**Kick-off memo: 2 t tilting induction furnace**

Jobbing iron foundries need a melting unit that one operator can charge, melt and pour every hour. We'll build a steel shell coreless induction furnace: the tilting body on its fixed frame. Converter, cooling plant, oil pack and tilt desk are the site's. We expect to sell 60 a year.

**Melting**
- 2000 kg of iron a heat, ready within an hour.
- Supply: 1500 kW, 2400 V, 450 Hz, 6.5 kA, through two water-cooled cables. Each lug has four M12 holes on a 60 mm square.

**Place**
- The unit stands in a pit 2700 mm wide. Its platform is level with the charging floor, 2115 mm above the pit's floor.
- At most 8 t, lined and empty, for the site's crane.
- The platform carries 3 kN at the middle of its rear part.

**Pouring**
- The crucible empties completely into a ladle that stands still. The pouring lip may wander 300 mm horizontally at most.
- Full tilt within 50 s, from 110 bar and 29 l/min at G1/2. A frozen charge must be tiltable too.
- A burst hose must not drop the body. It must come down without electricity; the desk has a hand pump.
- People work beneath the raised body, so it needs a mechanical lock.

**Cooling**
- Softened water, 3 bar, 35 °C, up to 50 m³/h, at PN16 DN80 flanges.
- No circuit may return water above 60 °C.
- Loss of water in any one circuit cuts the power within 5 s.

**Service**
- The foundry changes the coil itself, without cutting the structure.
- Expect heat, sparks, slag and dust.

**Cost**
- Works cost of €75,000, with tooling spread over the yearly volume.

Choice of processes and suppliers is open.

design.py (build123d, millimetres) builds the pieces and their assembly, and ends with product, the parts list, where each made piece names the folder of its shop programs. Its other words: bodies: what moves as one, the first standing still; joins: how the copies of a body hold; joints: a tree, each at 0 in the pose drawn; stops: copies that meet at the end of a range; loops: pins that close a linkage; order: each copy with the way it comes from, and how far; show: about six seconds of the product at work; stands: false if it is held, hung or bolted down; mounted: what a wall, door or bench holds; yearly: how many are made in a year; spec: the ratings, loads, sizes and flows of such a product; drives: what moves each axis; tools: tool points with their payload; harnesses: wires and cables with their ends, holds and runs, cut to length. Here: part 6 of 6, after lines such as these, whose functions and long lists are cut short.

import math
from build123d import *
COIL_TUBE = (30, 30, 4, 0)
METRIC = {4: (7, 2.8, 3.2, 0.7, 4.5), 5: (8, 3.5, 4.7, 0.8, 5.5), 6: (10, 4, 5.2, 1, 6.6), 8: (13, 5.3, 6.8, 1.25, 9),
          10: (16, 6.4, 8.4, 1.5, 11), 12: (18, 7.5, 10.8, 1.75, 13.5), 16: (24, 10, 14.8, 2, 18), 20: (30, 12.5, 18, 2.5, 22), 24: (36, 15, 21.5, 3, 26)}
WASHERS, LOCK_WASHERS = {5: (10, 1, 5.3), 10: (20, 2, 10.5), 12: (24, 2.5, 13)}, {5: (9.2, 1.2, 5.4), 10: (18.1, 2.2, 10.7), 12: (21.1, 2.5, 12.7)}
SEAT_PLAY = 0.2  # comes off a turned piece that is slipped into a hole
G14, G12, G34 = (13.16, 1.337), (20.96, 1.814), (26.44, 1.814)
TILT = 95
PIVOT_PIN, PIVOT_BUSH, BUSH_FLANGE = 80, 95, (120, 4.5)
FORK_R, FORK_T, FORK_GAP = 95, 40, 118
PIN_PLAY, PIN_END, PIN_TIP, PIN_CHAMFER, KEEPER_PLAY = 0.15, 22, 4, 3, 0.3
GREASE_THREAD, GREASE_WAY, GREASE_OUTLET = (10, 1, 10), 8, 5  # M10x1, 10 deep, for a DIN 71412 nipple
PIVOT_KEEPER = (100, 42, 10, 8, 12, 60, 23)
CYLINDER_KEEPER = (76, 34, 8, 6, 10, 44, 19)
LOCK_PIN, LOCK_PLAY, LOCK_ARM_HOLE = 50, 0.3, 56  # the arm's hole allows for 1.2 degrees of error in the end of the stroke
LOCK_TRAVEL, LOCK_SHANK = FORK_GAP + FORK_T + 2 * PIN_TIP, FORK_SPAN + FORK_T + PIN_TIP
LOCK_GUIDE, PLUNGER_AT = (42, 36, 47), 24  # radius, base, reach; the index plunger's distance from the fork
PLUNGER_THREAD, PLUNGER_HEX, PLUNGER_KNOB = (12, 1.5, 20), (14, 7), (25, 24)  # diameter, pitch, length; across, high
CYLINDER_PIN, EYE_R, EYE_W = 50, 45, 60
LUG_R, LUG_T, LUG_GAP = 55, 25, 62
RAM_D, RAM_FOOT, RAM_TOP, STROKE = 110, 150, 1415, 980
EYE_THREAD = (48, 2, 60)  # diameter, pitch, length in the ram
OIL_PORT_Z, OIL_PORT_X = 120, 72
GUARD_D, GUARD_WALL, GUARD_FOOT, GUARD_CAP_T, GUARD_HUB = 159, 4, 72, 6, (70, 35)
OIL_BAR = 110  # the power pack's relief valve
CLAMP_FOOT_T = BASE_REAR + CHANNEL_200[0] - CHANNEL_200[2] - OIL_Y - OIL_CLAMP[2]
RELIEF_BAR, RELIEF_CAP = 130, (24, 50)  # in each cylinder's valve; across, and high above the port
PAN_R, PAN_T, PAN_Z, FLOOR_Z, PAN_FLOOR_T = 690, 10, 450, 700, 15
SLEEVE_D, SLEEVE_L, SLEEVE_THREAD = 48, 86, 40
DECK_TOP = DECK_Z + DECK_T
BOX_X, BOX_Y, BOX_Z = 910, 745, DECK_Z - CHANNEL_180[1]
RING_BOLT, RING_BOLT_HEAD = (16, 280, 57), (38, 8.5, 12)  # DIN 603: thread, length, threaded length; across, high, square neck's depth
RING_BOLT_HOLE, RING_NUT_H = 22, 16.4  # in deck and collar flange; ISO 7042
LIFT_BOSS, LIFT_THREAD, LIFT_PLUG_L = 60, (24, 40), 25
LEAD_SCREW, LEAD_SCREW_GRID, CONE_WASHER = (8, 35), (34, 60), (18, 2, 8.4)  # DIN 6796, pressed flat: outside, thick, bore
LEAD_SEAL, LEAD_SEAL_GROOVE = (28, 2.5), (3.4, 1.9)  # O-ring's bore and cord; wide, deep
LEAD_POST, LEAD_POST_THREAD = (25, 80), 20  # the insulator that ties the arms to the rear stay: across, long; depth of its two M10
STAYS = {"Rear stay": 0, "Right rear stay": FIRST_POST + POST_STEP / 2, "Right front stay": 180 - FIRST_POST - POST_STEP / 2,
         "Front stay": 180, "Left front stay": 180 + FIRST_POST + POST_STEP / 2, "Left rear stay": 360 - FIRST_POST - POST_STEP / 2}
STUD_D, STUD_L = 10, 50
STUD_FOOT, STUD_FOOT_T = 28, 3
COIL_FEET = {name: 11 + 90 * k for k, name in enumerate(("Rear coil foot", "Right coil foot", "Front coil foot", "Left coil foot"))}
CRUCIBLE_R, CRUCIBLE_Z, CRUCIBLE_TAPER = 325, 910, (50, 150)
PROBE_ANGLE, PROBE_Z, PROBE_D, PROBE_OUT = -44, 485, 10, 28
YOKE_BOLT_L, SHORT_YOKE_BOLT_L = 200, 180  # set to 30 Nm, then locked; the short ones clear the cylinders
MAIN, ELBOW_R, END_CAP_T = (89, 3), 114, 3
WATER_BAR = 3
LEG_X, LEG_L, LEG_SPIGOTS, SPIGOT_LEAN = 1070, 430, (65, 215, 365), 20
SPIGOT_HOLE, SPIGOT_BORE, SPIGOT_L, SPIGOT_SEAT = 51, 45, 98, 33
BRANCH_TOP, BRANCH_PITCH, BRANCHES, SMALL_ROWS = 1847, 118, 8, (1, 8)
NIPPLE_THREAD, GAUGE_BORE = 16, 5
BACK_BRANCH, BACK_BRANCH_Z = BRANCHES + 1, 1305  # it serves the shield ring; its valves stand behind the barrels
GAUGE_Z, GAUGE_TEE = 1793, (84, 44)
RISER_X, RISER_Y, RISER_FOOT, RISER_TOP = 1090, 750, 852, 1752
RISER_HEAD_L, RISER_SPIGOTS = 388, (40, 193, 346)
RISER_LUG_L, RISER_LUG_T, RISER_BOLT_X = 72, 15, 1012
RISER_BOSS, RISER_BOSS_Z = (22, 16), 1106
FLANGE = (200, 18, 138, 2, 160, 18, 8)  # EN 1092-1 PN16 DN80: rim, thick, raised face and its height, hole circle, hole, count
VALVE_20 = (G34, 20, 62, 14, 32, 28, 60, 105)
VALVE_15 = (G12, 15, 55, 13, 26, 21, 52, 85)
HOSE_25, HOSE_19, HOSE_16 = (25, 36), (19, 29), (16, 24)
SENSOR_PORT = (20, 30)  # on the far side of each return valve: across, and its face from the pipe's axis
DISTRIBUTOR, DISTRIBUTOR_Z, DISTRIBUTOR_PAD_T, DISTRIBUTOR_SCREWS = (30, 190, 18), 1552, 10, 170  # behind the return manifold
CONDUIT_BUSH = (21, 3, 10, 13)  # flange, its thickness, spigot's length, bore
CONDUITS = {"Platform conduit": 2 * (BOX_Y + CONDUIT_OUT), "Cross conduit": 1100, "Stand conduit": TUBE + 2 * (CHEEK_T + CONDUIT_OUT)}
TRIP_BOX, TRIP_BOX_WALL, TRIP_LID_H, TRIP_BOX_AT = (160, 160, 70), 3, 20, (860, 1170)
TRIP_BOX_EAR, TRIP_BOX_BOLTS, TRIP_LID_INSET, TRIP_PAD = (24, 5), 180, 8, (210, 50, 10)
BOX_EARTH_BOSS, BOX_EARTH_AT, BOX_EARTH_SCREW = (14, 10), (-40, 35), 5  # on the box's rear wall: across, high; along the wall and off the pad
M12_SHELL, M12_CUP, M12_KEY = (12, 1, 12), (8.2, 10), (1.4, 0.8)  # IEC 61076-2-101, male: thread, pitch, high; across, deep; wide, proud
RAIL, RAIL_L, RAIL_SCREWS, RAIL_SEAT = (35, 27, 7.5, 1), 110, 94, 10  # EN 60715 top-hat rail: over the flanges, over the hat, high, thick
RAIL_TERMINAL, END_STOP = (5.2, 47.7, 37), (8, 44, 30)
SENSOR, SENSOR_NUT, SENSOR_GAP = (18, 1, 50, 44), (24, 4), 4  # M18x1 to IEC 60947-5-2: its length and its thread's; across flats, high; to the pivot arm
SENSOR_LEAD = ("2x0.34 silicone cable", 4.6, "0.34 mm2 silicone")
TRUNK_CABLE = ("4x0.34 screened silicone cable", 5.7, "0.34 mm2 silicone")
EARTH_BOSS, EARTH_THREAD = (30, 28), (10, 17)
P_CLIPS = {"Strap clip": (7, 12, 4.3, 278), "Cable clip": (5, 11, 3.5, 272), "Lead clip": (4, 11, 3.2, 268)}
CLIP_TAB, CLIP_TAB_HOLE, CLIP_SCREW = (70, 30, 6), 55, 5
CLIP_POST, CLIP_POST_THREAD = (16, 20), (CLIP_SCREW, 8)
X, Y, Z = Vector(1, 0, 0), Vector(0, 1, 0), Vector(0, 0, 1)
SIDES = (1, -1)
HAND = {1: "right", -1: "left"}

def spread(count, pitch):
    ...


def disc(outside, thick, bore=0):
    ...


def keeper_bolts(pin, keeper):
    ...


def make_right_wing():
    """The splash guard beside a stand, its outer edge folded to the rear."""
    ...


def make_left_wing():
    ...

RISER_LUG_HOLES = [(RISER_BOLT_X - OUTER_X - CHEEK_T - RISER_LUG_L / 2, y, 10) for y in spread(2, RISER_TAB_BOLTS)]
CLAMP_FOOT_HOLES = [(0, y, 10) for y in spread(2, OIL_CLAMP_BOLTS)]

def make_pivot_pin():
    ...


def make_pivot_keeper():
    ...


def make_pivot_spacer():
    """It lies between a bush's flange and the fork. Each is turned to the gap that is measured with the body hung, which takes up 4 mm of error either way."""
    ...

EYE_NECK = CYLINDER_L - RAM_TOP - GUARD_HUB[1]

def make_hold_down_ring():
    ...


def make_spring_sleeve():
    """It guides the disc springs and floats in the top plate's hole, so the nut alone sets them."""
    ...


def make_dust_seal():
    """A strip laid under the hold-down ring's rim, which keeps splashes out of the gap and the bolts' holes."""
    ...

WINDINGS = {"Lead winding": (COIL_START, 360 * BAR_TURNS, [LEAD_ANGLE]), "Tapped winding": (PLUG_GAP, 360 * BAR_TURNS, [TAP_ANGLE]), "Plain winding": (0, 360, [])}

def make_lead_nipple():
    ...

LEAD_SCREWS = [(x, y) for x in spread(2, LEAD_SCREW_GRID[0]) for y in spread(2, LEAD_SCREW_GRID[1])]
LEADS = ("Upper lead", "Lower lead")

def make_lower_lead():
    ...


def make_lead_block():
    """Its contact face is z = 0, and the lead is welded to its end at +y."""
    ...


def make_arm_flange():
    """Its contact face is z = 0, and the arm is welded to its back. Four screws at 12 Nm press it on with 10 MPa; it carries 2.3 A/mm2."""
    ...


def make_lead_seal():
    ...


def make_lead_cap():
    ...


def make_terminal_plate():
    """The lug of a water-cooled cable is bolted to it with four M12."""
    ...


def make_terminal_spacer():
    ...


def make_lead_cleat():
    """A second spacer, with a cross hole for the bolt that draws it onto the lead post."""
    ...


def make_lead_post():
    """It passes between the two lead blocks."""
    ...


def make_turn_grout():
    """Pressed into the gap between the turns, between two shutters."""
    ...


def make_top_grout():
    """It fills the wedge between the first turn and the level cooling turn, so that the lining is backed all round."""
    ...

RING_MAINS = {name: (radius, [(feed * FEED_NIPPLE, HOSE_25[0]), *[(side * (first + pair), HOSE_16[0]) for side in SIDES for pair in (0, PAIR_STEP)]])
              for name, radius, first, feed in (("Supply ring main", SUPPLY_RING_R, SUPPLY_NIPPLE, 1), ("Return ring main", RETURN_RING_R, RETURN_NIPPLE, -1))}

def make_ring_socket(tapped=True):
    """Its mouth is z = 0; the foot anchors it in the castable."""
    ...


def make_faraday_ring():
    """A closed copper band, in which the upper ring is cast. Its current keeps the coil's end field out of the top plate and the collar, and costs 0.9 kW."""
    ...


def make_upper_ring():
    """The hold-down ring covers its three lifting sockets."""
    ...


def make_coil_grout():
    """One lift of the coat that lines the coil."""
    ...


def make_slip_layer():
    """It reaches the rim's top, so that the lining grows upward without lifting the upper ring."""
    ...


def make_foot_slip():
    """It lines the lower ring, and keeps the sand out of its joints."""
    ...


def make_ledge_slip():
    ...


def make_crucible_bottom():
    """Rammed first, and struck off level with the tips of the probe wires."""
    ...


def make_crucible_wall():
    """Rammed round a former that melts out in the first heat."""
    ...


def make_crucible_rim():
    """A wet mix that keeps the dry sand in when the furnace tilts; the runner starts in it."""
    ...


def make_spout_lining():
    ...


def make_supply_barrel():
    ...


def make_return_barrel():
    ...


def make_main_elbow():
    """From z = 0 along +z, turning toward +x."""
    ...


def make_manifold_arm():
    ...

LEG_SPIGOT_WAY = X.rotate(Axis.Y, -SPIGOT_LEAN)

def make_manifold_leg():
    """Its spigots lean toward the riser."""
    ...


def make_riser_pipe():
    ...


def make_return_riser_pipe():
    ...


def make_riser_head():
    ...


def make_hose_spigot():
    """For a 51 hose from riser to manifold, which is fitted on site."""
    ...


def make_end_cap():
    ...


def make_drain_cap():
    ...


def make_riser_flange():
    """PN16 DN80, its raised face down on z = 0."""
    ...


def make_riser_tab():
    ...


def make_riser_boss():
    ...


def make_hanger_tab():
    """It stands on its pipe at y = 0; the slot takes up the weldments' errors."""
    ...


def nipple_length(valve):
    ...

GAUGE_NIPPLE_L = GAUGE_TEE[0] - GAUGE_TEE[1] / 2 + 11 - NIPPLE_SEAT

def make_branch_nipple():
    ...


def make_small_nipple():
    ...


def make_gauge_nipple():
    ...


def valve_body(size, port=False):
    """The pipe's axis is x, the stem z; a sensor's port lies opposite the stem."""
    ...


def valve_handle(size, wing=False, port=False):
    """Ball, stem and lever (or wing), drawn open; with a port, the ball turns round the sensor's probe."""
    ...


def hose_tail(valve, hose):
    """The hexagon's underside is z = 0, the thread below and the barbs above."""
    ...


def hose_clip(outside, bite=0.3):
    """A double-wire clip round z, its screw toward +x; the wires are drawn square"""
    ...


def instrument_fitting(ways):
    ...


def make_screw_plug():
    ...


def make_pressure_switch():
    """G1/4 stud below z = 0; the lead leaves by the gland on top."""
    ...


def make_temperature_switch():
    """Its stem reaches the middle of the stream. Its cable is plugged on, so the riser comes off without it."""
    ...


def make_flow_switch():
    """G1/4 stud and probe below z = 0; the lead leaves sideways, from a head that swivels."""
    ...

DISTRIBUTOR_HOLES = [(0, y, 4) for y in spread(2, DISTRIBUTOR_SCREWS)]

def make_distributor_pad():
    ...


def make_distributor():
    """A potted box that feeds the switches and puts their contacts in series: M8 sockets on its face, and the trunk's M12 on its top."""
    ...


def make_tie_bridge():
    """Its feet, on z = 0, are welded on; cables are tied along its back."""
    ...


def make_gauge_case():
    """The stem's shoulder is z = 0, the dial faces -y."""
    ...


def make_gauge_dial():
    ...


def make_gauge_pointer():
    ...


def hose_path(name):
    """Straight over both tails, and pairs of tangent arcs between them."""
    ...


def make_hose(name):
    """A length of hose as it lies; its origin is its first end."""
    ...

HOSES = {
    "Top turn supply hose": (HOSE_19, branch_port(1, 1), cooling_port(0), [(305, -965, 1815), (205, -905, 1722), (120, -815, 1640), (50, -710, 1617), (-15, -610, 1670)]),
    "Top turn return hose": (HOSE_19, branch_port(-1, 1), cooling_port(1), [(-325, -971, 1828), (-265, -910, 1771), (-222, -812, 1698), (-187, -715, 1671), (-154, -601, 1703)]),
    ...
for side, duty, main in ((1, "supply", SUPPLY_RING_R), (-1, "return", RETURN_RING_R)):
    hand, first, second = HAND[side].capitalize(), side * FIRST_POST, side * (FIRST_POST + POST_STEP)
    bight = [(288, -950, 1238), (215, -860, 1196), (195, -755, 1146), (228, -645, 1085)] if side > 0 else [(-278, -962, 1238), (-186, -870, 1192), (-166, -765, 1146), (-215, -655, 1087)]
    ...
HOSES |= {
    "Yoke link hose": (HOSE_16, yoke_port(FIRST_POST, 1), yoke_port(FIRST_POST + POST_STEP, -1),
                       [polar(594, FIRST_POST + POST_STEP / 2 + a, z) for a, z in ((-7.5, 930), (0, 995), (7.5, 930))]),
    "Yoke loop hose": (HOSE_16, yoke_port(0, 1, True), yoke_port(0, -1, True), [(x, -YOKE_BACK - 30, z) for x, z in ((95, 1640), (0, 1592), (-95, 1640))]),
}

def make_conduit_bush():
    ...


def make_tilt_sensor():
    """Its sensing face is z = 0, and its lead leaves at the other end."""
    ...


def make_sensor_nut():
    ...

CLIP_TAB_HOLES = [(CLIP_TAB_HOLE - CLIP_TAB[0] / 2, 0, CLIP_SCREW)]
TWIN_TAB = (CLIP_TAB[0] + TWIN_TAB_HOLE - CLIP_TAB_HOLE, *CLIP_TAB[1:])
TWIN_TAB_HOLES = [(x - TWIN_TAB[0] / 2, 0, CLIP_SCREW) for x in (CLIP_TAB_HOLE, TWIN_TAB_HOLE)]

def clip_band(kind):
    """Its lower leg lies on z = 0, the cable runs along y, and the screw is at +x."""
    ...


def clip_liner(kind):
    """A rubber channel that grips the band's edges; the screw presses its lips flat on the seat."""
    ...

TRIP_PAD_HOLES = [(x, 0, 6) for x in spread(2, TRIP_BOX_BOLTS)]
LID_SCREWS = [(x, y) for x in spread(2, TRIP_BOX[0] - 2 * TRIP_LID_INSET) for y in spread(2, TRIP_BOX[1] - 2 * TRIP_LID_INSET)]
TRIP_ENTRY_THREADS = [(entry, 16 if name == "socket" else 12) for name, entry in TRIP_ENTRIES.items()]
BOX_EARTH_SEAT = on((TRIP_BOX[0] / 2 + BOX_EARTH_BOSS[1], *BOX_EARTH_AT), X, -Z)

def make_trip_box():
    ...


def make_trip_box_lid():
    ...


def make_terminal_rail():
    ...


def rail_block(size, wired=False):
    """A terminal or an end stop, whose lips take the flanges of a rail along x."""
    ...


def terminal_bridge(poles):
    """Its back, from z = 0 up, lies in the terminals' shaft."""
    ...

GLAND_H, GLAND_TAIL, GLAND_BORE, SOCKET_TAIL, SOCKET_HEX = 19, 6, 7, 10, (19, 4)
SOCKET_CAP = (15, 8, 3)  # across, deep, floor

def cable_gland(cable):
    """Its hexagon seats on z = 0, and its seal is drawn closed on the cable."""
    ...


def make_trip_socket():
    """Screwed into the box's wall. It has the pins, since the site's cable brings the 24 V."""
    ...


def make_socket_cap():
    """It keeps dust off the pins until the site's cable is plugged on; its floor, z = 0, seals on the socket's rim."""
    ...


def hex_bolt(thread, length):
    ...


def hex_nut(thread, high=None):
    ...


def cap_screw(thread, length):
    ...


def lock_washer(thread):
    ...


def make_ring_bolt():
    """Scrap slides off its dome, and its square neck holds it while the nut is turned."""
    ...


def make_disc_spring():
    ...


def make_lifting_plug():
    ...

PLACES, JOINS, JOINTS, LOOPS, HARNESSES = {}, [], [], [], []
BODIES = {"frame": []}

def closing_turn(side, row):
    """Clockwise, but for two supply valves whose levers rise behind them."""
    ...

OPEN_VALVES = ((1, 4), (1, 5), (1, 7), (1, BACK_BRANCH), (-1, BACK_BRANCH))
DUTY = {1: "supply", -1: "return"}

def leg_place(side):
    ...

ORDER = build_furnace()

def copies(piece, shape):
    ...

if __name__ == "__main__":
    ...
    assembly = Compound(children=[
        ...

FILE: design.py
        *copies("Lead block", make_lead_block()),  # Lead block
        *copies("Arm flange", make_arm_flange()),  # Arm flange
        *copies("Lead seal", make_lead_seal()),  # Lead seal
        *copies("Cone washer", disc(*CONE_WASHER)),  # Cone washer
        *copies("Flange screw", cap_screw(*LEAD_SCREW)),  # Flange screw
        *copies("Lead cap", make_lead_cap()),  # Lead cap
        *copies("Lead nipple", make_lead_nipple()),  # Lead nipple
        *copies("Terminal plate", make_terminal_plate()),  # Terminal plate
        *copies("Lower lead", make_lower_lead()),  # Lower lead
        *copies("Terminal spacer", make_terminal_spacer()),  # Terminal spacer
        *copies("Lead cleat", make_lead_cleat()),  # Lead cleat
        *copies("Lead post", make_lead_post()),  # Lead post
        *copies("Cleat bolt", hex_bolt(10, 65)),  # Cleat bolt
        *copies("Turn grout", make_turn_grout()),  # Turn grout
        *copies("Top grout", make_top_grout()),  # Top grout
        *copies("Coil grout", make_coil_grout()),  # Coil grout
        *copies("Ring socket", make_ring_socket()),  # Ring socket
        *copies("Faraday ring", make_faraday_ring()),  # Faraday ring
        *copies("Upper ring", make_upper_ring()),  # Upper ring
        *copies("Dust seal", make_dust_seal()),  # Dust seal
        *copies("Hold down ring", make_hold_down_ring()),  # Hold down ring
        *copies("Disc spring", make_disc_spring()),  # Disc spring
        *copies("Spring sleeve", make_spring_sleeve()),  # Spring sleeve
        *copies("Ring bolt", make_ring_bolt()),  # Ring bolt
        *copies("Spring nut", hex_nut(RING_BOLT[0], RING_NUT_H)),  # Spring nut
        *copies("Lifting plug", make_lifting_plug()),  # Lifting plug
        *copies("Washer M12", disc(*WASHERS[12])),  # Washer M12
        *copies("Bolt M12", hex_bolt(12, 30)),  # Bolt M12
        *copies("Painted bolt M12", hex_bolt(12, 30)),  # Painted bolt M12
        *copies("Nut M12", hex_nut(12)),  # Nut M12
        *copies("Supply barrel", make_supply_barrel()),  # Supply barrel
        *copies("Main elbow", make_main_elbow()),  # Main elbow
        *copies("Manifold arm", make_manifold_arm()),  # Manifold arm
        *copies("Manifold leg", make_manifold_leg()),  # Manifold leg
        *copies("End cap", make_end_cap()),  # End cap
        *copies("Hose spigot", make_hose_spigot()),  # Hose spigot
        *copies("Hanger tab", make_hanger_tab()),  # Hanger tab
        *copies("Drain cap", make_drain_cap()),  # Drain cap
        *copies("Small nipple", make_small_nipple()),  # Small nipple
        *copies("Gauge nipple", make_gauge_nipple()),  # Gauge nipple
        *copies("Branch nipple", make_branch_nipple()),  # Branch nipple
        *copies("Small valve body", valve_body(VALVE_15)),  # Small valve body
        *copies("Small valve lever", valve_handle(VALVE_15)),  # Small valve lever
        *copies("Dark valve lever", valve_handle(VALVE_15)),  # Dark valve lever
        *copies("Small hose tail", hose_tail(VALVE_15, HOSE_19)),  # Small hose tail
        *copies("Branch valve body", valve_body(VALVE_20)),  # Branch valve body
        *copies("Branch valve lever", valve_handle(VALVE_20)),  # Branch valve lever
        *copies("Hose tail", hose_tail(VALVE_20, HOSE_25)),  # Hose tail
        *copies("Pale valve lever", valve_handle(VALVE_20)),  # Pale valve lever
        *copies("Drain valve body", valve_body(VALVE_15)),  # Drain valve body
        *copies("Drain valve wing", valve_handle(VALVE_15, wing=True)),  # Drain valve wing
        *copies("Gauge tee", instrument_fitting((X, -X, -Z))),  # Gauge tee
        *copies("Pressure switch", make_pressure_switch()),  # Pressure switch
        *copies("Gauge case", make_gauge_case()),  # Gauge case
        *copies("Gauge dial", make_gauge_dial()),  # Gauge dial
        *copies("Gauge pointer", make_gauge_pointer()),  # Gauge pointer
        *copies("Return barrel", make_return_barrel()),  # Return barrel
        *copies("Switch elbow", instrument_fitting((-X, -Z))),  # Switch elbow
        *copies("Return valve body", valve_body(VALVE_20, port=True)),  # Return valve body
        *copies("Return valve lever", valve_handle(VALVE_20, port=True)),  # Return valve lever
        *copies("Small return valve body", valve_body(VALVE_15, port=True)),  # Small return valve body
        *copies("Small return valve lever", valve_handle(VALVE_15, port=True)),  # Small return valve lever
        *copies("Flow switch", make_flow_switch()),  # Flow switch
        *copies("Distributor pad", make_distributor_pad()),  # Distributor pad
        *copies("Distributor", make_distributor()),  # Distributor
        *copies("Distributor screw", cap_screw(4, 25)),  # Distributor screw
        *copies("Tie bridge", make_tie_bridge()),  # Tie bridge
        *copies("Yoke loop hose", make_hose("Yoke loop hose")),  # Yoke loop hose
        *copies("Hose clip 24", hose_clip(HOSE_16[1])),  # Hose clip 24
        *copies("Yoke link hose", make_hose("Yoke link hose")),  # Yoke link hose
        *copies("Right yoke outlet hose", make_hose("Right yoke outlet hose")),  # Right yoke outlet hose
        *copies("Right yoke inlet hose", make_hose("Right yoke inlet hose")),  # Right yoke inlet hose
        *copies("Shield ring supply hose", make_hose("Shield ring supply hose")),  # Shield ring supply hose
        *copies("Hose clip 36", hose_clip(HOSE_25[1])),  # Hose clip 36
        *copies("Ring main supply hose", make_hose("Ring main supply hose")),  # Ring main supply hose
        *copies("Floor turn supply hose", make_hose("Floor turn supply hose")),  # Floor turn supply hose
        *copies("Hose clip 29", hose_clip(HOSE_19[1])),  # Hose clip 29
        *copies("Top turn supply hose", make_hose("Top turn supply hose")),  # Top turn supply hose
        *copies("Left yoke outlet hose", make_hose("Left yoke outlet hose")),  # Left yoke outlet hose
        *copies("Left yoke inlet hose", make_hose("Left yoke inlet hose")),  # Left yoke inlet hose
        *copies("Shield ring return hose", make_hose("Shield ring return hose")),  # Shield ring return hose
        *copies("Ring main return hose", make_hose("Ring main return hose")),  # Ring main return hose
        *copies("Floor turn return hose", make_hose("Floor turn return hose")),  # Floor turn return hose
        *copies("Top turn return hose", make_hose("Top turn return hose")),  # Top turn return hose
        *copies("First section supply hose", make_hose("First section supply hose")),  # First section supply hose
        *copies("First section return hose", make_hose("First section return hose")),  # First section return hose
        *copies("Second section supply hose", make_hose("Second section supply hose")),  # Second section supply hose
        *copies("Second section return hose", make_hose("Second section return hose")),  # Second section return hose
        *copies("Third section supply hose", make_hose("Third section supply hose")),  # Third section supply hose
        *copies("Third section return hose", make_hose("Third section return hose")),  # Third section return hose
        *copies("Fourth section supply hose", make_hose("Fourth section supply hose")),  # Fourth section supply hose
        *copies("Fourth section return hose", make_hose("Fourth section return hose")),  # Fourth section return hose
        *copies("Pivot pin", make_pivot_pin()),  # Pivot pin
        *copies("Pivot spacer", make_pivot_spacer()),  # Pivot spacer
        *copies("Pivot keeper", make_pivot_keeper()),  # Pivot keeper
        *copies("Lock washer M12", lock_washer(12)),  # Lock washer M12
        *copies("Riser flange", make_riser_flange()),  # Riser flange
        *copies("Riser pipe", make_riser_pipe()),  # Riser pipe
        *copies("Return riser pipe", make_return_riser_pipe()),  # Return riser pipe
        *copies("Riser head", make_riser_head()),  # Riser head
        *copies("Riser tab", make_riser_tab()),  # Riser tab
        *copies("Riser boss", make_riser_boss()),  # Riser boss
        *copies("Spigot clip", hose_clip(SPIGOT_HOLE - SEAT_PLAY, 0)),  # Spigot clip
        *copies("Screw plug", make_screw_plug()),  # Screw plug
        *copies("Temperature switch", make_temperature_switch()),  # Temperature switch
        *copies("Riser bolt", hex_bolt(10, 25)),  # Riser bolt
        *copies("Right wing", make_right_wing()),  # Right wing
        *copies("Left wing", make_left_wing()),  # Left wing
        *copies("Trip box", make_trip_box()),  # Trip box
        *copies("Terminal rail", make_terminal_rail()),  # Terminal rail
        *copies("Rail terminal", rail_block(RAIL_TERMINAL, wired=True)),  # Rail terminal
        *copies("End stop", rail_block(END_STOP)),  # End stop
        *copies("Rail screw", cap_screw(4, 8)),  # Rail screw
        *copies("Terminal bridge 2", terminal_bridge(2)),  # Terminal bridge 2
        *copies("Terminal bridge 3", terminal_bridge(3)),  # Terminal bridge 3
        *copies("Cable gland", cable_gland(SENSOR_LEAD)),  # Cable gland
        *copies("Screen gland", cable_gland(TRUNK_CABLE)),  # Screen gland
        *copies("Trip socket", make_trip_socket()),  # Trip socket
        *copies("Socket cap", make_socket_cap()),  # Socket cap
        *copies("Trip box lid", make_trip_box_lid()),  # Trip box lid
        *copies("Lid screw", cap_screw(4, 30)),  # Lid screw
        *copies("Box screw", cap_screw(6, 12)),  # Box screw
        *copies("Tilt sensor", make_tilt_sensor()),  # Tilt sensor
        *copies("Sensor nut", make_sensor_nut()),  # Sensor nut
        *copies("Conduit bush", make_conduit_bush()),  # Conduit bush
        *copies("Lead clip band", clip_band("Lead clip")),  # Lead clip band
        *copies("Lead clip liner", clip_liner("Lead clip")),  # Lead clip liner
        *copies("Cable clip band", clip_band("Cable clip")),  # Cable clip band
        *copies("Cable clip liner", clip_liner("Cable clip")),  # Cable clip liner
        *copies("Strap clip band", clip_band("Strap clip")),  # Strap clip band
        *copies("Strap clip liner", clip_liner("Strap clip")),  # Strap clip liner
        *copies("Washer M5", disc(*WASHERS[CLIP_SCREW])),  # Washer M5
        *copies("Lock washer M5", lock_washer(CLIP_SCREW)),  # Lock washer M5
        *copies("Clip screw", cap_screw(CLIP_SCREW, 10)),  # Clip screw
        *copies("Washer M10", disc(*WASHERS[10])),  # Washer M10
        *copies("Earth bolt", hex_bolt(10, 16)),  # Earth bolt
        *copies("Foot slip", make_foot_slip()),  # Foot slip
        *copies("Ledge slip", make_ledge_slip()),  # Ledge slip
        *copies("Slip layer", make_slip_layer()),  # Slip layer
        *copies("Crucible bottom", make_crucible_bottom()),  # Crucible bottom
        *copies("Crucible wall", make_crucible_wall()),  # Crucible wall
        *copies("Crucible rim", make_crucible_rim()),  # Crucible rim
        *copies("Spout lining", make_spout_lining()),  # Spout lining
    ])


# ---------------------------------------------------------------- product

BLUE, YELLOW, STAINLESS = "#1f3868 paint", "#f6b500 paint", "stainless steel"
TAPE, GREEN = "#e9dfb8 epoxy", "#7d8f5e plastic"  # epoxy-soaked mica-glass tape; glass epoxy


def thread(male, size, start, end):
    return {"male": male, "d": size[0], "pitch": size[1], "from": list(start), "to": list(end)}


def tapped(size, points, deep):
    return [thread(False, (size, METRIC[size][3]), (x, y, deep), (x, y, 0)) for x, y, *_ in points]


def made(material, finish, *names):
    return {name: {"folder": name.lower().replace(" ", "_"), "material": material, "finish": finish} for name in names}


def bought(name, material, finish, grams, *threads):
    return {"bought": name, "material": material, "finish": finish, "grams": grams, **({"threads": list(threads)} if threads else {})}


def valve_threads(size):
    pipe_thread, _, long, deep, *_ = size
    return [thread(False, pipe_thread, (side * long / 2, 0, 0), (side * (long / 2 - deep), 0, 0)) for side in SIDES]


def fitting_threads(ways):
    return [thread(False, G14, way * GAUGE_TEE[1] / 2, way * (GAUGE_TEE[1] / 2 - 12.5)) for way in ways]


def hose_entry(name):
    (bore, outside), long = HOSES[name][0], round(hose_path(name).length, -1)
    return bought(f"carbon-free EPDM water hose {bore} x {outside}, 10 bar, {long:.0f} mm", "rubber EPDM", "black rubber", round(long * (outside ** 2 - bore ** 2) / 1000))


CYLINDER = f"hydraulic plunger cylinder {RAM_D} x {STROKE}, single acting, bushed eye for a 50 mm pin, G1/2, 160 bar"
BRANCH_VALVE, SMALL_VALVE, DRAIN_VALVE = (f"stainless ball valve {size}, female, {handle}, 30 bar" for size, handle in (("G3/4", "lever"), ("G1/2", "lever"), ("G1/2", "wing handle")))
RETURN_VALVE, SMALL_RETURN_VALVE = (f"stainless ball valve {size}, female, lever, with a sensor port, 30 bar" for size in ("G3/4", "G1/2"))
INDEX_PLUNGER = "index plunger M12x1.5, pin 6, travel 6, no rest position"
DIAL_GAUGE = "stainless pressure gauge 63, 0 to 6 bar, G1/4 below"
TERMINAL_BOX = "die-cast terminal box 160 x 160 x 90, IP66, entries 5 x M12 and M16, bare earth boss M5"
STRAP_CLIP, CABLE_CLIP, LEAD_CLIP = (f"P-clip {bore} mm, band 12 wide, silicone-lined steel, M5" for bore, *_ in P_CLIPS.values())
GLAND_THREAD = thread(True, (12, 1.5), (0, 0, 0), (0, 0, -GLAND_TAIL))
STUD_G14 = thread(True, G14, (0, 0, 0), (0, 0, -11))
PORT_G14 = thread(False, G14, (0, 0, -SENSOR_PORT[1]), (0, 0, 12.5 - SENSOR_PORT[1]))

PIECES = {
    **made("mild steel S235", BLUE, "Side beam", "Anchor pad", "Beam cap", "Rear beam", "Corner gusset", "Front beam", "Pedestal", "Pedestal cap", "Stand", "Inner cheek", "Outer cheek", "Stand cap",
           "Clevis plate", "Splash plate", "Wing rail", "Right wing", "Left wing", "Riser lug", "Clamp foot", "Pivot keeper", "Cylinder keeper", "Long oil pipe", "Short oil pipe", "Pilot pipe",
           "Pan floor", "Pan shell", "Pan rib", "Rib tie", "Foot stiffener", "Post", "Top band", "Foot sole", "Foot gusset", "Bracket leg", "Bracket bar", "Manifold brace",
           "Top plate", "Rear girder", "Side girder", "Front girder", "Rear edge beam", "Side edge beam", "Joist", "Outrigger", "Deck", "Collar", "Collar flange", "Hold down ring",
           "Spout side", "Spout floor", "Spout saddle", "Spout lip", "Hanger lug", "Box web", "Post rib", "Trip box pad", "Sensor plate", "Clip tab", "Twin clip tab", "Clip post", *CONDUITS),
    **made("structural steel S355", BLUE, "Inner fork plate", "Outer fork plate", "Inner foot lug", "Outer foot lug", "Inner head lug", "Outer head lug", "Pivot arm", "Lock guide", "Bolt sleeve", "Lifting boss"),
    **made("mild steel S235", YELLOW, "Ram guard", "Guard cap", "Guard hub"),
    **made("alloy steel 42CrMo4", "blackened steel", "Pivot pin", "Cylinder pin", "Lock pin", "Pivot spacer", "Spring sleeve"),
    **made("bronze CuSn12", "bronze", "Pivot bush"),
    **made("copper OFHC", TAPE, *WINDINGS, "Coil plug", "Section plug", "Lead stub", *LEADS, "Lead block"),
    **made("copper OFHC", "copper", "Coil nipple", "Lead nipple", "Terminal arm", "Arm flange", "Lead cap", "Terminal plate", "Faraday ring", "Faraday plate"),
    **made("G10 laminate", GREEN, *STAYS, "Terminal spacer", "Lead cleat", "Lead post"),
    **made("firebrick", "#55554e ceramic", *COIL_FEET),
    **made("grain-oriented electrical steel", "#b9b8b4 paint", "Yoke stack"),
    **made("mica sheet", "#8f7f7c plastic", "Yoke pad", "Slip layer", "Foot slip", "Ledge slip"),
    **made("phenolic laminate", "#9a5530 plastic", "Bolt insulator"),
    **made("stainless steel 304", STAINLESS, "Yoke side", "Yoke strap", "Yoke socket", "Thrust disc", "Yoke pipe", "Cooling turn", "Cooling elbow", "Probe rod", "Probe disc", "Probe wire",
           "Supply barrel", "Return barrel", "Manifold arm", "Manifold leg", "Riser pipe", "Return riser pipe", "Riser head", "Riser flange", "Riser tab", "Riser boss", "Hose spigot", "End cap", "Drain cap",
           "Hanger tab", "Branch nipple", "Small nipple", "Gauge nipple", "Earth boss", "Ring socket", "Distributor pad", "Tie bridge"),
    **made("stainless steel 304L", STAINLESS, *RING_MAINS, "Square cap", "Floor nipple", "Feed nipple", "Floor cooling turn", "Shield ring",
           "Hose bead 16", "Hose bead 19", "Hose bead 25"),  # they go through the cage's stress relief, or a long braze
    **made("castable refractory ceramic", "#2b2622 ceramic", "Lower ring"),
    **made("castable refractory ceramic", "#a8937e ceramic", "Cast floor", "Upper ring", "Crucible rim", "Spout lining"),
    **made("cement", "#cf6a48 ceramic", "Turn grout", "Top grout", "Coil grout"),  # coil grout: calcium aluminate cement filled with fused alumina
    **made("quartz sand", "#d8cdb8 ceramic", "Crucible bottom", "Crucible wall"),  # silica ramming mass with boric acid, which sinters in the first heat

    "Cylinder barrel": bought(CYLINDER, "steel", BLUE, 56000, thread(False, G12, (OIL_PORT_X, 0, OIL_PORT_Z), (OIL_PORT_X - 15, 0, OIL_PORT_Z))),
    "Cylinder ram": bought(CYLINDER, "steel, hard chromed", "chrome", 94000, thread(False, EYE_THREAD, (0, 0, RAM_TOP), (0, 0, RAM_TOP - EYE_THREAD[2] - 6))),

    "Rod eye": bought("cylinder rod eye M48x2, bushed for a 50 mm pin", "steel", BLUE, 4100, thread(True, EYE_THREAD, (0, 0, EYE_NECK), (0, 0, EYE_NECK + GUARD_HUB[1] + EYE_THREAD[2]))),
    "Throttle valve": bought(f"pilot-operated check valve 4:1 with throttle and port relief at {RELIEF_BAR} bar, G1/2, 20 l/min, 250 bar", "steel", BLUE, 700, thread(True, G12, (0, 0, 0), (0, 0, -13))),
    "Plunger body": bought(INDEX_PLUNGER, "zinc steel", "zinc steel", 16, thread(True, PLUNGER_THREAD, (0, 0, -1), (0, 0, -PLUNGER_THREAD[2]))),
    "Plunger knob": bought(INDEX_PLUNGER, "steel pin, blackened, with a pa6 knob", "black", 16),
    "Pilot union": bought("weld-on hose union 22 x DN6, 250 bar", "mild steel S235", "zinc steel", 380),
    "Oil tee": bought("socket-weld tee 22 x G1/2 x 22, 250 bar", "mild steel S235", BLUE, 290, thread(False, G12, (0, 0, 30), (0, 0, 14))),
    "Oil union": bought("weld-on hose union 22 x DN12, 250 bar", "mild steel S235", "zinc steel", 320),
    "Pipe clamp half": bought("pipe clamp half 22, DIN 3015-2, group 4S", "PP", "#2f7a62 plastic", 36),
    "Clamp cover": bought("pipe clamp cover plate, DIN 3015-2, group 4S", "steel", "zinc steel", 120),
    "Main elbow": bought("butt-weld elbow 90 degrees, long radius, 89 x 3, 304", "stainless steel 304", STAINLESS, 1150),
    "Branch valve body": bought(BRANCH_VALVE, "stainless steel 304", STAINLESS, 260, *valve_threads(VALVE_20)),
    "Branch valve lever": bought(BRANCH_VALVE, "stainless steel 304", "#5577c8 plastic", 80),
    "Pale valve lever": bought(BRANCH_VALVE, "stainless steel 304", "#38a9e8 plastic", 80),
    "Small valve body": bought(SMALL_VALVE, "stainless steel 304", STAINLESS, 170, *valve_threads(VALVE_15)),
    "Small valve lever": bought(SMALL_VALVE, "stainless steel 304", "#38a9e8 plastic", 55),
    "Dark valve lever": bought(SMALL_VALVE, "stainless steel 304", "#5577c8 plastic", 55),
    "Return valve body": bought(RETURN_VALVE, "stainless steel 304", STAINLESS, 280, *valve_threads(VALVE_20), PORT_G14),
    "Return valve lever": bought(RETURN_VALVE, "stainless steel 304", "#5577c8 plastic", 80),
    "Small return valve body": bought(SMALL_RETURN_VALVE, "stainless steel 304", STAINLESS, 195, *valve_threads(VALVE_15), PORT_G14),
    "Small return valve lever": bought(SMALL_RETURN_VALVE, "stainless steel 304", "#38a9e8 plastic", 55),
    "Drain valve body": bought(DRAIN_VALVE, "stainless steel 304", STAINLESS, 170, *valve_threads(VALVE_15)),
    "Drain valve wing": bought(DRAIN_VALVE, "stainless steel 304", "#27508f paint", 45),
    "Hose tail": bought("stainless hose tail G3/4, hose 25 mm", "stainless steel 304", STAINLESS, 140, thread(True, G34, (0, 0, 0), (0, 0, 1 - VALVE_20[3]))),
    "Small hose tail": bought("stainless hose tail G1/2, hose 19 mm", "stainless steel 304", STAINLESS, 100, thread(True, G12, (0, 0, 0), (0, 0, 1 - VALVE_15[3]))),
    **{name: hose_entry(name) for name in HOSES},
    **{f"Hose clip {d}": bought(f"double-wire hose clip {d - 2}-{d + 4}, 304", "stainless steel 304", STAINLESS, 12 + d // 3) for d in (HOSE_25[1], HOSE_19[1], HOSE_16[1])},
    "Spigot clip": bought("double-wire hose clip 50-66, 304", "stainless steel 304", STAINLESS, 30),
    "Gauge tee": bought("stainless tee G1/4, female", "stainless steel 304", STAINLESS, 75, *fitting_threads((X, -X, -Z))),
    "Switch elbow": bought("stainless elbow G1/4, female", "stainless steel 304", STAINLESS, 65, *fitting_threads((-X, -Z))),
    "Pressure switch": bought("water pressure switch, set from 0.5 to 5 bar to open on a fall or a rise, G1/4, two-core silicone lead with M8 plug, 24 V 1 A", "stainless steel 304", "#7cc8ee plastic", 95, STUD_G14),
    "Temperature switch": bought("water temperature switch, opens at 50 C, stem 6 x 50, G1/4, M12 connector, 24 V 1 A", "stainless steel 304", STAINLESS, 110, STUD_G14),
    "Flow switch": bought("thermal water flow switch, opens under the set flow or over 56 C (+-2), G1/4, 24 V 1 W, contact 1 A, four-core silicone lead with M8 plug", "stainless steel 304", STAINLESS, 120, STUD_G14),
    "Distributor": bought("sensor distributor, 10 ports, contacts in series, IP67, 24 V 2 A, M12 trunk connector", "PA6-GF30 V0", "black plastic", 180),
    "Tilt sensor": bought("inductive sensor M18, flush, 8 mm, weld-field immune, two-wire 24 V 0.1 A, silicone lead", "brass, nickel plated", "nickel", 60,
                          thread(True, SENSOR, (0, 0, 0), (0, 0, SENSOR[3]))),
    "Sensor nut": bought("sensor nut M18x1, 24 across flats, 4 high", "brass, nickel plated", "nickel", 8, thread(False, SENSOR, (0, 0, 0), (0, 0, SENSOR_NUT[1]))),
    "Trip box": bought(TERMINAL_BOX, "aluminium A380", "grey paint", 1000, *[thread(False, (d, 1.5), entry.position, (entry * Pos(0, 0, -2 * TRIP_BOX_WALL)).position) for entry, d in TRIP_ENTRY_THREADS],
                       thread(False, (BOX_EARTH_SCREW, METRIC[BOX_EARTH_SCREW][3]), BOX_EARTH_SEAT.position, (BOX_EARTH_SEAT * Pos(0, 0, -BOX_EARTH_BOSS[1])).position),
                       *[thread(False, (4, 0.7), (x, y, TRIP_BOX[2]), (x, y, TRIP_BOX[2] - 14)) for x, y in LID_SCREWS],
                       *[thread(False, (4, 0.7), (x, 0, RAIL_SEAT), (x, 0, RAIL_SEAT - 8)) for x in spread(2, RAIL_SCREWS)]),
    "Trip box lid": bought(f"gasketed lid of {TERMINAL_BOX}", "aluminium A380", "grey paint", 380),
    "Terminal rail": bought(f"DIN rail 35 x 7.5, {RAIL_L} mm", "zinc steel", "zinc steel", 39),
    "Rail terminal": bought("rail terminal 2.5 mm2 24 A", "PA6-GF30 V0", "light grey plastic", 7.3),
    "End stop": bought("end clamp for a 35 mm rail", "PA6-GF30 V0", "dark grey plastic", 9),
    **{f"Terminal bridge {poles}": bought(f"plug-in bridge for rail terminals, {poles} poles, 24 A", "copper", "red plastic", poles) for poles in (2, 3)},
    "Cable gland": bought("brass cable gland M12 x 1.5, cable 3 to 6.5 mm, IP68", "brass, nickel plated", "nickel", 14, GLAND_THREAD),
    "Screen gland": bought("brass EMC cable gland M12 x 1.5, cable 3 to 6.5 mm, IP68", "brass, nickel plated", "nickel", 15, GLAND_THREAD),
    "Trip socket": bought("panel connector M12 A, male, 5 pins, M16 stud, with wires, 60 V, 4 A", "brass, nickel plated", "nickel", 21, thread(True, (16, 1.5), (0, 0, 0), (0, 0, -SOCKET_TAIL)),
                          thread(True, M12_SHELL, (0, 0, SOCKET_HEX[1] + M12_SHELL[2]), (0, 0, SOCKET_HEX[1] + 2))),
    "Socket cap": bought("protective screw cap for a male M12 connector, IP67", "PA6-GF30 V0", "black plastic", 1.4, thread(False, M12_SHELL, (0, 0, -SOCKET_CAP[1]), (0, 0, 0))),
    "Conduit bush": bought(f"barbed push-in conduit bush 16 x {CONDUIT_BUSH[3]}", "silicone", "black rubber", 1.5),
    "Strap clip band": bought(STRAP_CLIP, "zinc steel", "zinc steel", 4.7),
    "Strap clip liner": bought(STRAP_CLIP, "silicone", "black rubber", 0.8),
    "Cable clip band": bought(CABLE_CLIP, "zinc steel", "zinc steel", 4.1),
    "Cable clip liner": bought(CABLE_CLIP, "silicone", "black rubber", 0.6),
    "Lead clip band": bought(LEAD_CLIP, "zinc steel", "zinc steel", 3.9),
    "Lead clip liner": bought(LEAD_CLIP, "silicone", "black rubber", 0.5),
    "Screw plug": bought("stainless hexagon plug G1/4", "stainless steel 304", STAINLESS, 25, STUD_G14),
    "Gauge case": bought(DIAL_GAUGE, "stainless steel 304", STAINLESS, 125, STUD_G14),
    "Gauge dial": bought(DIAL_GAUGE, "aluminium", "white paint", 3.6),
    "Gauge pointer": bought(DIAL_GAUGE, "aluminium", "black paint", 0.1),
    "Grease nipple": bought("grease nipple M10x1, DIN 71412 A, straight", "zinc steel", "zinc steel", 6.1, thread(True, (10, 1), (0, 0, -5.5), (0, 0, 0))),
    "Earth lug": bought("crimp ring terminal M10, 16 mm2", "copper", "tin", 12),
    "Bond lug M10": bought("crimp ring terminal M10, 6 mm2", "copper", "tin", 4),
    "Bond lug M5": bought("crimp ring terminal M5, 6 mm2", "copper", "tin", 3),
    "Stay nut": bought("nylon-insert flange nut M10, A2, DIN 6926", "stainless steel 304", STAINLESS, 14, thread(False, (10, 1.5), (0, 0, 0), (0, 0, 13.5))),
    "Coil stud": bought("brass plate-head bolt M10x50, head 28 x 3", "brass C260", "brass", 45, thread(True, (STUD_D, 1.5), (0, 0, STUD_FOOT_T), (0, 0, STUD_FOOT_T + STUD_L))),
    "Lead seal": {"bought": f"ORING {LEAD_SEAL[0]}x{LEAD_SEAL[1]}", "material": "rubber EPDM"},
    "Cone washer": bought("conical spring washer M8, DIN 6796, A2, 8.4 x 18 x 2", "stainless steel 304", STAINLESS, 3.1),
    "Flange screw": {"bought": f"ISO4762 M{LEAD_SCREW[0]}x{LEAD_SCREW[1]}", "material": "stainless steel 304", "finish": STAINLESS},
    "Disc spring": bought("disc spring DIN 2093 B, 50 x 25.4 x 2, pressed from 3.4 to 2.6 high, 3880 N", "spring steel 51CrV4", "blackened steel", 23),
    "Dust seal": bought("ceramic fibre strip 25 x 19, self-adhesive, 3800 mm", "ceramic fibre felt", "#e8e4da felt", 300),
    "Lock washer M5": bought("spring lock washer M5, DIN 127 B, 5.1 x 9.2 x 1.2", "zinc steel", "zinc steel", 0.4),
    "Lock washer M10": bought("spring lock washer M10, DIN 127 B, 10.2 x 18.1 x 2.2", "zinc steel", "zinc steel", 2.5),
    "Lock washer M12": bought("spring lock washer M12, DIN 127 B, 12.2 x 21.1 x 2.5", "zinc steel", "zinc steel", 4),
    "Washer M5": {"bought": "ISO7089 M5"},
    "Washer M10": {"bought": "ISO7089 M10"},
    "Washer M12": {"bought": "ISO7089 M12"},
    "Lifting plug": {"bought": f"ISO4026 M{LIFT_THREAD[0]}x{LIFT_PLUG_L}", "finish": "blackened steel"},
    "Yoke bolt": {"bought": f"ISO4017 M20x{YOKE_BOLT_L}", "finish": "blackened steel"},
    "Short yoke bolt": {"bought": f"ISO4017 M20x{SHORT_YOKE_BOLT_L}", "finish": "blackened steel"},
    "Yoke locknut": {"bought": "ISO4035 M20", "finish": "blackened steel"},
    "Ring bolt": bought("carriage bolt M16 x 280, DIN 603, class 4.6, zinc plated", "zinc steel", "zinc steel", 425,
                        thread(True, (16, 2), (0, 0, -RING_BOLT[1]), (0, 0, RING_BOLT[2] - RING_BOLT[1]))),
    "Spring nut": bought("all-metal prevailing torque nut M16, ISO 7042", "zinc steel", "zinc steel", 38, thread(False, (16, 2), (0, 0, 0), (0, 0, RING_NUT_H))),
    "Bolt M12": {"bought": "ISO4017 M12x30"},
    "Nut M12": {"bought": "ISO4032 M12"},
    "Painted bolt M12": {"bought": "ISO4017 M12x30", "finish": BLUE},
    "Bolt M10": {"bought": "ISO4017 M10x25", "finish": BLUE},
    "Riser bolt": {"bought": "ISO4017 M10x25"},
    "Earth bolt": {"bought": "ISO4017 M10x16"},
    "Cleat bolt": {"bought": "ISO4017 M10x65", "finish": STAINLESS},
    "Distributor screw": {"bought": "ISO4762 M4x25", "finish": STAINLESS},
    "Box screw": {"bought": "ISO4762 M6x12"},
    "Clip screw": {"bought": "ISO4762 M5x10"},
    "Lid screw": {"bought": "ISO4762 M4x30"},
    "Rail screw": {"bought": "ISO4762 M4x8"},
    "Earth nut": {"bought": "ISO4032 M10"},
    "Clamp bolt": {"bought": "ISO4017 M10x70"},
}
for name, threads in {
    "Outer fork plate": tapped(12, keeper_bolts(PIVOT_PIN, PIVOT_KEEPER), FORK_T),
    **dict.fromkeys(("Outer foot lug", "Outer head lug"), tapped(10, keeper_bolts(CYLINDER_PIN, CYLINDER_KEEPER), LUG_T)),
    **dict.fromkeys(("Pivot pin", "Cylinder pin"), [thread(False, GREASE_THREAD, (0, 0, PIN_END), (0, 0, PIN_END - GREASE_THREAD[2]))]),
    "Lock guide": [thread(False, PLUNGER_THREAD, (0, -LOCK_GUIDE[2], PLUNGER_AT), (0, -LOCK_PIN / 2, PLUNGER_AT))],
    "Riser lug": tapped(10, RISER_LUG_HOLES, RISER_LUG_T),
    "Clamp foot": tapped(10, CLAMP_FOOT_HOLES, CLAMP_FOOT_T),
    "Bolt sleeve": [thread(False, (20, 2.5), (0, 0, SLEEVE_L), (0, 0, SLEEVE_L - SLEEVE_THREAD))],
    "Lifting boss": [thread(False, (LIFT_THREAD[0], METRIC[LIFT_THREAD[0]][3]), (0, 0, DECK_TOP - BOX_Z), (0, 0, DECK_TOP - BOX_Z - LIFT_THREAD[1]))],
    **{name: [thread(False, (d, METRIC[d][3]), (0, 0, high), (0, 0, high - deep))]
       for name, (_, high), (d, deep) in (("Earth boss", EARTH_BOSS, EARTH_THREAD), ("Clip post", CLIP_POST, CLIP_POST_THREAD))},
    "Lead block": tapped(LEAD_SCREW[0], LEAD_SCREWS, -COIL_TUBE[0]),
    "Lead post": [thread(False, (STUD_D, METRIC[STUD_D][3]), (0, 0, z), (0, 0, abs(z - LEAD_POST_THREAD))) for z in (0, LEAD_POST[1])],
    "Trip box pad": tapped(6, TRIP_PAD_HOLES, TRIP_PAD[2]),
    "Distributor pad": tapped(4, DISTRIBUTOR_HOLES, DISTRIBUTOR_PAD_T),
    "Clip tab": tapped(CLIP_SCREW, CLIP_TAB_HOLES, CLIP_TAB[2]),
    "Twin clip tab": tapped(CLIP_SCREW, TWIN_TAB_HOLES, TWIN_TAB[2]),
    "Probe rod": [thread(True, (10, 1.5), (0, -PAN_R - PROBE_OUT, 0), (0, 5 - PAN_R, 0))],
    "Riser boss": [thread(False, G14, (0, 0, RISER_BOSS[1]), (0, 0, 0))],
    **{name: [thread(True, size, (0, 0, long), (0, 0, long - NIPPLE_THREAD))]
       for name, size, long in (("Branch nipple", G34, nipple_length(VALVE_20)), ("Small nipple", G12, nipple_length(VALVE_15)), ("Gauge nipple", G14, GAUGE_NIPPLE_L))},
}.items():
    PIECES[name]["threads"] = threads

RAM_FORCE = round(OIL_BAR / 10 * math.pi * RAM_D ** 2 / 4, -2)
MELT_KG = 2000
WATER_ON = {f"{DUTY[side]} valve {row}": -closing_turn(side, row) for side in SIDES for row in range(1, BRANCHES + 1) if (side, row) not in OPEN_VALVES and row != 7} | {"supply valve 7": -90}
# The supply's and the return's valve of each circuit: the four coil sections, the top turn, the yokes, the floor turn and the shield ring
WATER_CIRCUITS = ((4, 2), (2, 3), (3, 5), (5, 4), (1, 1), (6, 6), (8, 8), (BACK_BRANCH, BACK_BRANCH))


def water_flow(*rows):
    """From a spigot of the supply manifold to one of the return manifold."""
    start, end = ((leg_place(side) * Pos(LEG_SPIGOT_WAY * SPIGOT_L + Z * LEG_SPIGOTS[0])).position for side in SIDES)
    return {"of": "water", "bar": WATER_BAR, "in": start, "out": end, "bore": 10,
            "open": {f"{DUTY[side]} valve {row}": 0 if (side, row) in OPEN_VALVES else -closing_turn(side, row) for side, row in zip(SIDES, rows)}}


product = {
    "name": "Steel shell induction melting furnace, 2 t",
    "yearly": 60,
    "pieces": PIECES,
    "bodies": BODIES,
    # weld beads are listed here and not drawn
    "joins": JOINS,
    "joints": JOINTS,
    "loops": LOOPS,
    "stops": [{"joint": "tilt", "at": 0, "between": ["Foot sole-1", "Pedestal cap-1"]}, {"joint": "tilt", "at": TILT, "between": ["Cylinder ram-1", "Cylinder barrel-1"]},
              *[{"joint": f"{HAND[side]} lock pin", "at": LOCK_TRAVEL, "between": [f"Lock pin-{k}", f"Lock guide-{k}"]} for k, side in enumerate(SIDES, 1)]],
    "drives": [{"joint": f"{HAND[side]} ram stroke", "by": [f"Cylinder barrel-{k}", f"Cylinder ram-{k}"], "rated": RAM_FORCE, "peak": RAM_FORCE, "speed": 25}
               for k, side in enumerate(SIDES, 1)],
    "tools": [{"on": "Crucible bottom-1", "at": [0, 0, CRUCIBLE_Z + 440], "payload_kg": MELT_KG}],
    # Supplies; the converter, the cooling plant and the power pack stand apart, so each line ends at its connector:
    # - coil: 1500 kW, 2400 V, 450 Hz and 6.5 kA when full (0.13 mH, 16 A/mm2), behind the converter's breaker and overcurrent trip, from the capacitor bank
    #   by two water-cooled cables of 500 mm2, each on four M12 of a terminal plate; they are cut for the pit, fitted and cleated to the rear bracket on site, and valves 7 serve them
    # - water: softened, under 300 uS/cm, 3 bar, 35 C at most, 46 m3/h, in at the right riser's flange and out at the left; three 51 hoses a side, 3.5 m long, join riser
    #   and manifold on site; 2 bar across the manifolds drive 1.5 l/s through each coil section, which carries off the coil's 330 kW and the lining's 50 with a rise of 17 K;
    #   the copper between two taps, cooled through the section plug's hole, stays under 80 C
    # - oil: 110 bar, 29 l/min, at the rear tee's G1/2 port, through the two oil hoses to the valves in the cylinders' ports
    # - lowering: pilot oil, 50 to 110 bar, from the tilt desk's lever, or in a power cut from the hand pump beside it, to the front tee's G1/2 port and through the two
    #   pilot hoses to both valves at once; with the lever let go or a hose burst, the body stays where it is; if one valve sticks shut, its relief opens into the oil line
    #   at 130 bar, under the cylinder's 160; the lock pins hold the raised body for work beneath it
    # - control: 24 V, 0.45 A, fused at 1 A in the converter, which also has the emergency stop, to the trip socket: pin 1 +24V, 3 0V, 4 TRIP (to the trip relay, 0.05 A),
    #   2 DOWN and 5 TILTED (to the tilt desk, 0.02 A each); the thinnest core, 0.25 mm2, bears 3 A, and the farthest switch loses 0.2 V
    # - trip loop, in series; any contact, a pulled plug or a cut cable drops the power within 3 s:
    #   +24V to LOOP1: the return riser's temperature switch, by the return temperature cable
    #   LOOP1 to LOOP2: the supply's pressure switch (opens under 2.2 bar), by its lead and the supply pressure cable; it climbs 2 m as the body tilts,
    #   so healthy cooling gives it 2.8 bar upright and 2.55 at full tilt
    #   LOOP2 to TRIP: by the return trunk, the distributor and the return manifold loom, the return's pressure switch (opens over 1.4 bar) and the flow switch in each of the
    #   nine return valves (opens under two thirds of its branch's flow, 1 l/s for a coil section, or over 56 C); the trunk also feeds these, 0.04 A each
    # - tilt sensors: two wires each, from +24V; DOWN reports the body on its pedestals, and TILTED, once uncovered or cut off, slows the rams to a creep for the last 5 degrees
    # - protective earth: the site's conductor goes on the boss at the foot of the right stand; a 16 mm2 strap, clipped on both sides, bridges the greased pivots to the body,
    #   and two more bond the manifolds to it; a 6 mm2 bond earths the trip box, and with it the cables' screens
    # - earth probe: it holds the melt at earth, by its nut on the pan and by the probe lead, whose lug takes the site's earth cable beside the power cables;
    #   the converter's leakage relay lays a direct voltage between the coil and earth, and trips on the current through the lining
    "harnesses": HARNESSES,
    "order": ORDER,
    "show": [{"move": {**WATER_ON, "gauge pointer": 135}, "seconds": 1}, {"move": {"tilt": TILT}, "seconds": 3}, {"move": {"tilt": 0}, "seconds": 2}],
    "stands": False,
    "mounted": ["Side beam-1", "Side beam-2"],
    "spec": {
        "size": [2 * RISER_X + FLANGE[0], 3345, 2460],
        "grams": 7000000,  # an estimate for a lined 2 t body on its frame, without melt, water or oil
        "volts": 2400,
        "watts": 1500000,
        "mates": [["Riser flange-1", "PN16 flange 80"], ["Riser flange-2", "PN16 flange 80"], ["Oil tee-1", "G1/2 port"], ["Oil tee-2", "G1/2 port"], ["Trip socket-1", "M12 male"],
                  ["Terminal plate-1", "holes 60"], ["Terminal plate-2", "holes 60"], ["Lifting boss-1", "M24"], ["Ring socket-1", "M12"]],
        "work": [{"drive": "right ram stroke", "by": "fluid", "out": "tilt", "travel": TILT, "rated": 2 * RAM_FORCE}],
        "flows": [*[water_flow(*rows) for rows in WATER_CIRCUITS],
                  *[{"of": "water", "bar": WATER_BAR, "in": [side * RISER_X, RISER_Y, RISER_FOOT + 20], "out": [side * RISER_X, RISER_Y - ELBOW_R - RISER_SPIGOTS[-1], RISER_TOP - SPIGOT_L], "bore": 40} for side in SIDES]],
        "loads": [{"on": "Crucible bottom-1", "newtons": 19600, "way": [0, 0, -1]}, {"on": "Deck-1", "newtons": 3000, "way": [0, 0, -1], "at": [0, -1400, DECK_TOP]},
                  {"in": "Long oil pipe-1", "bar": OIL_BAR}, {"in": "Supply barrel-1", "bar": 1.5 * WATER_BAR}, {"in": "Yoke pipe-1", "bar": 1.5 * WATER_BAR}],
    },
}
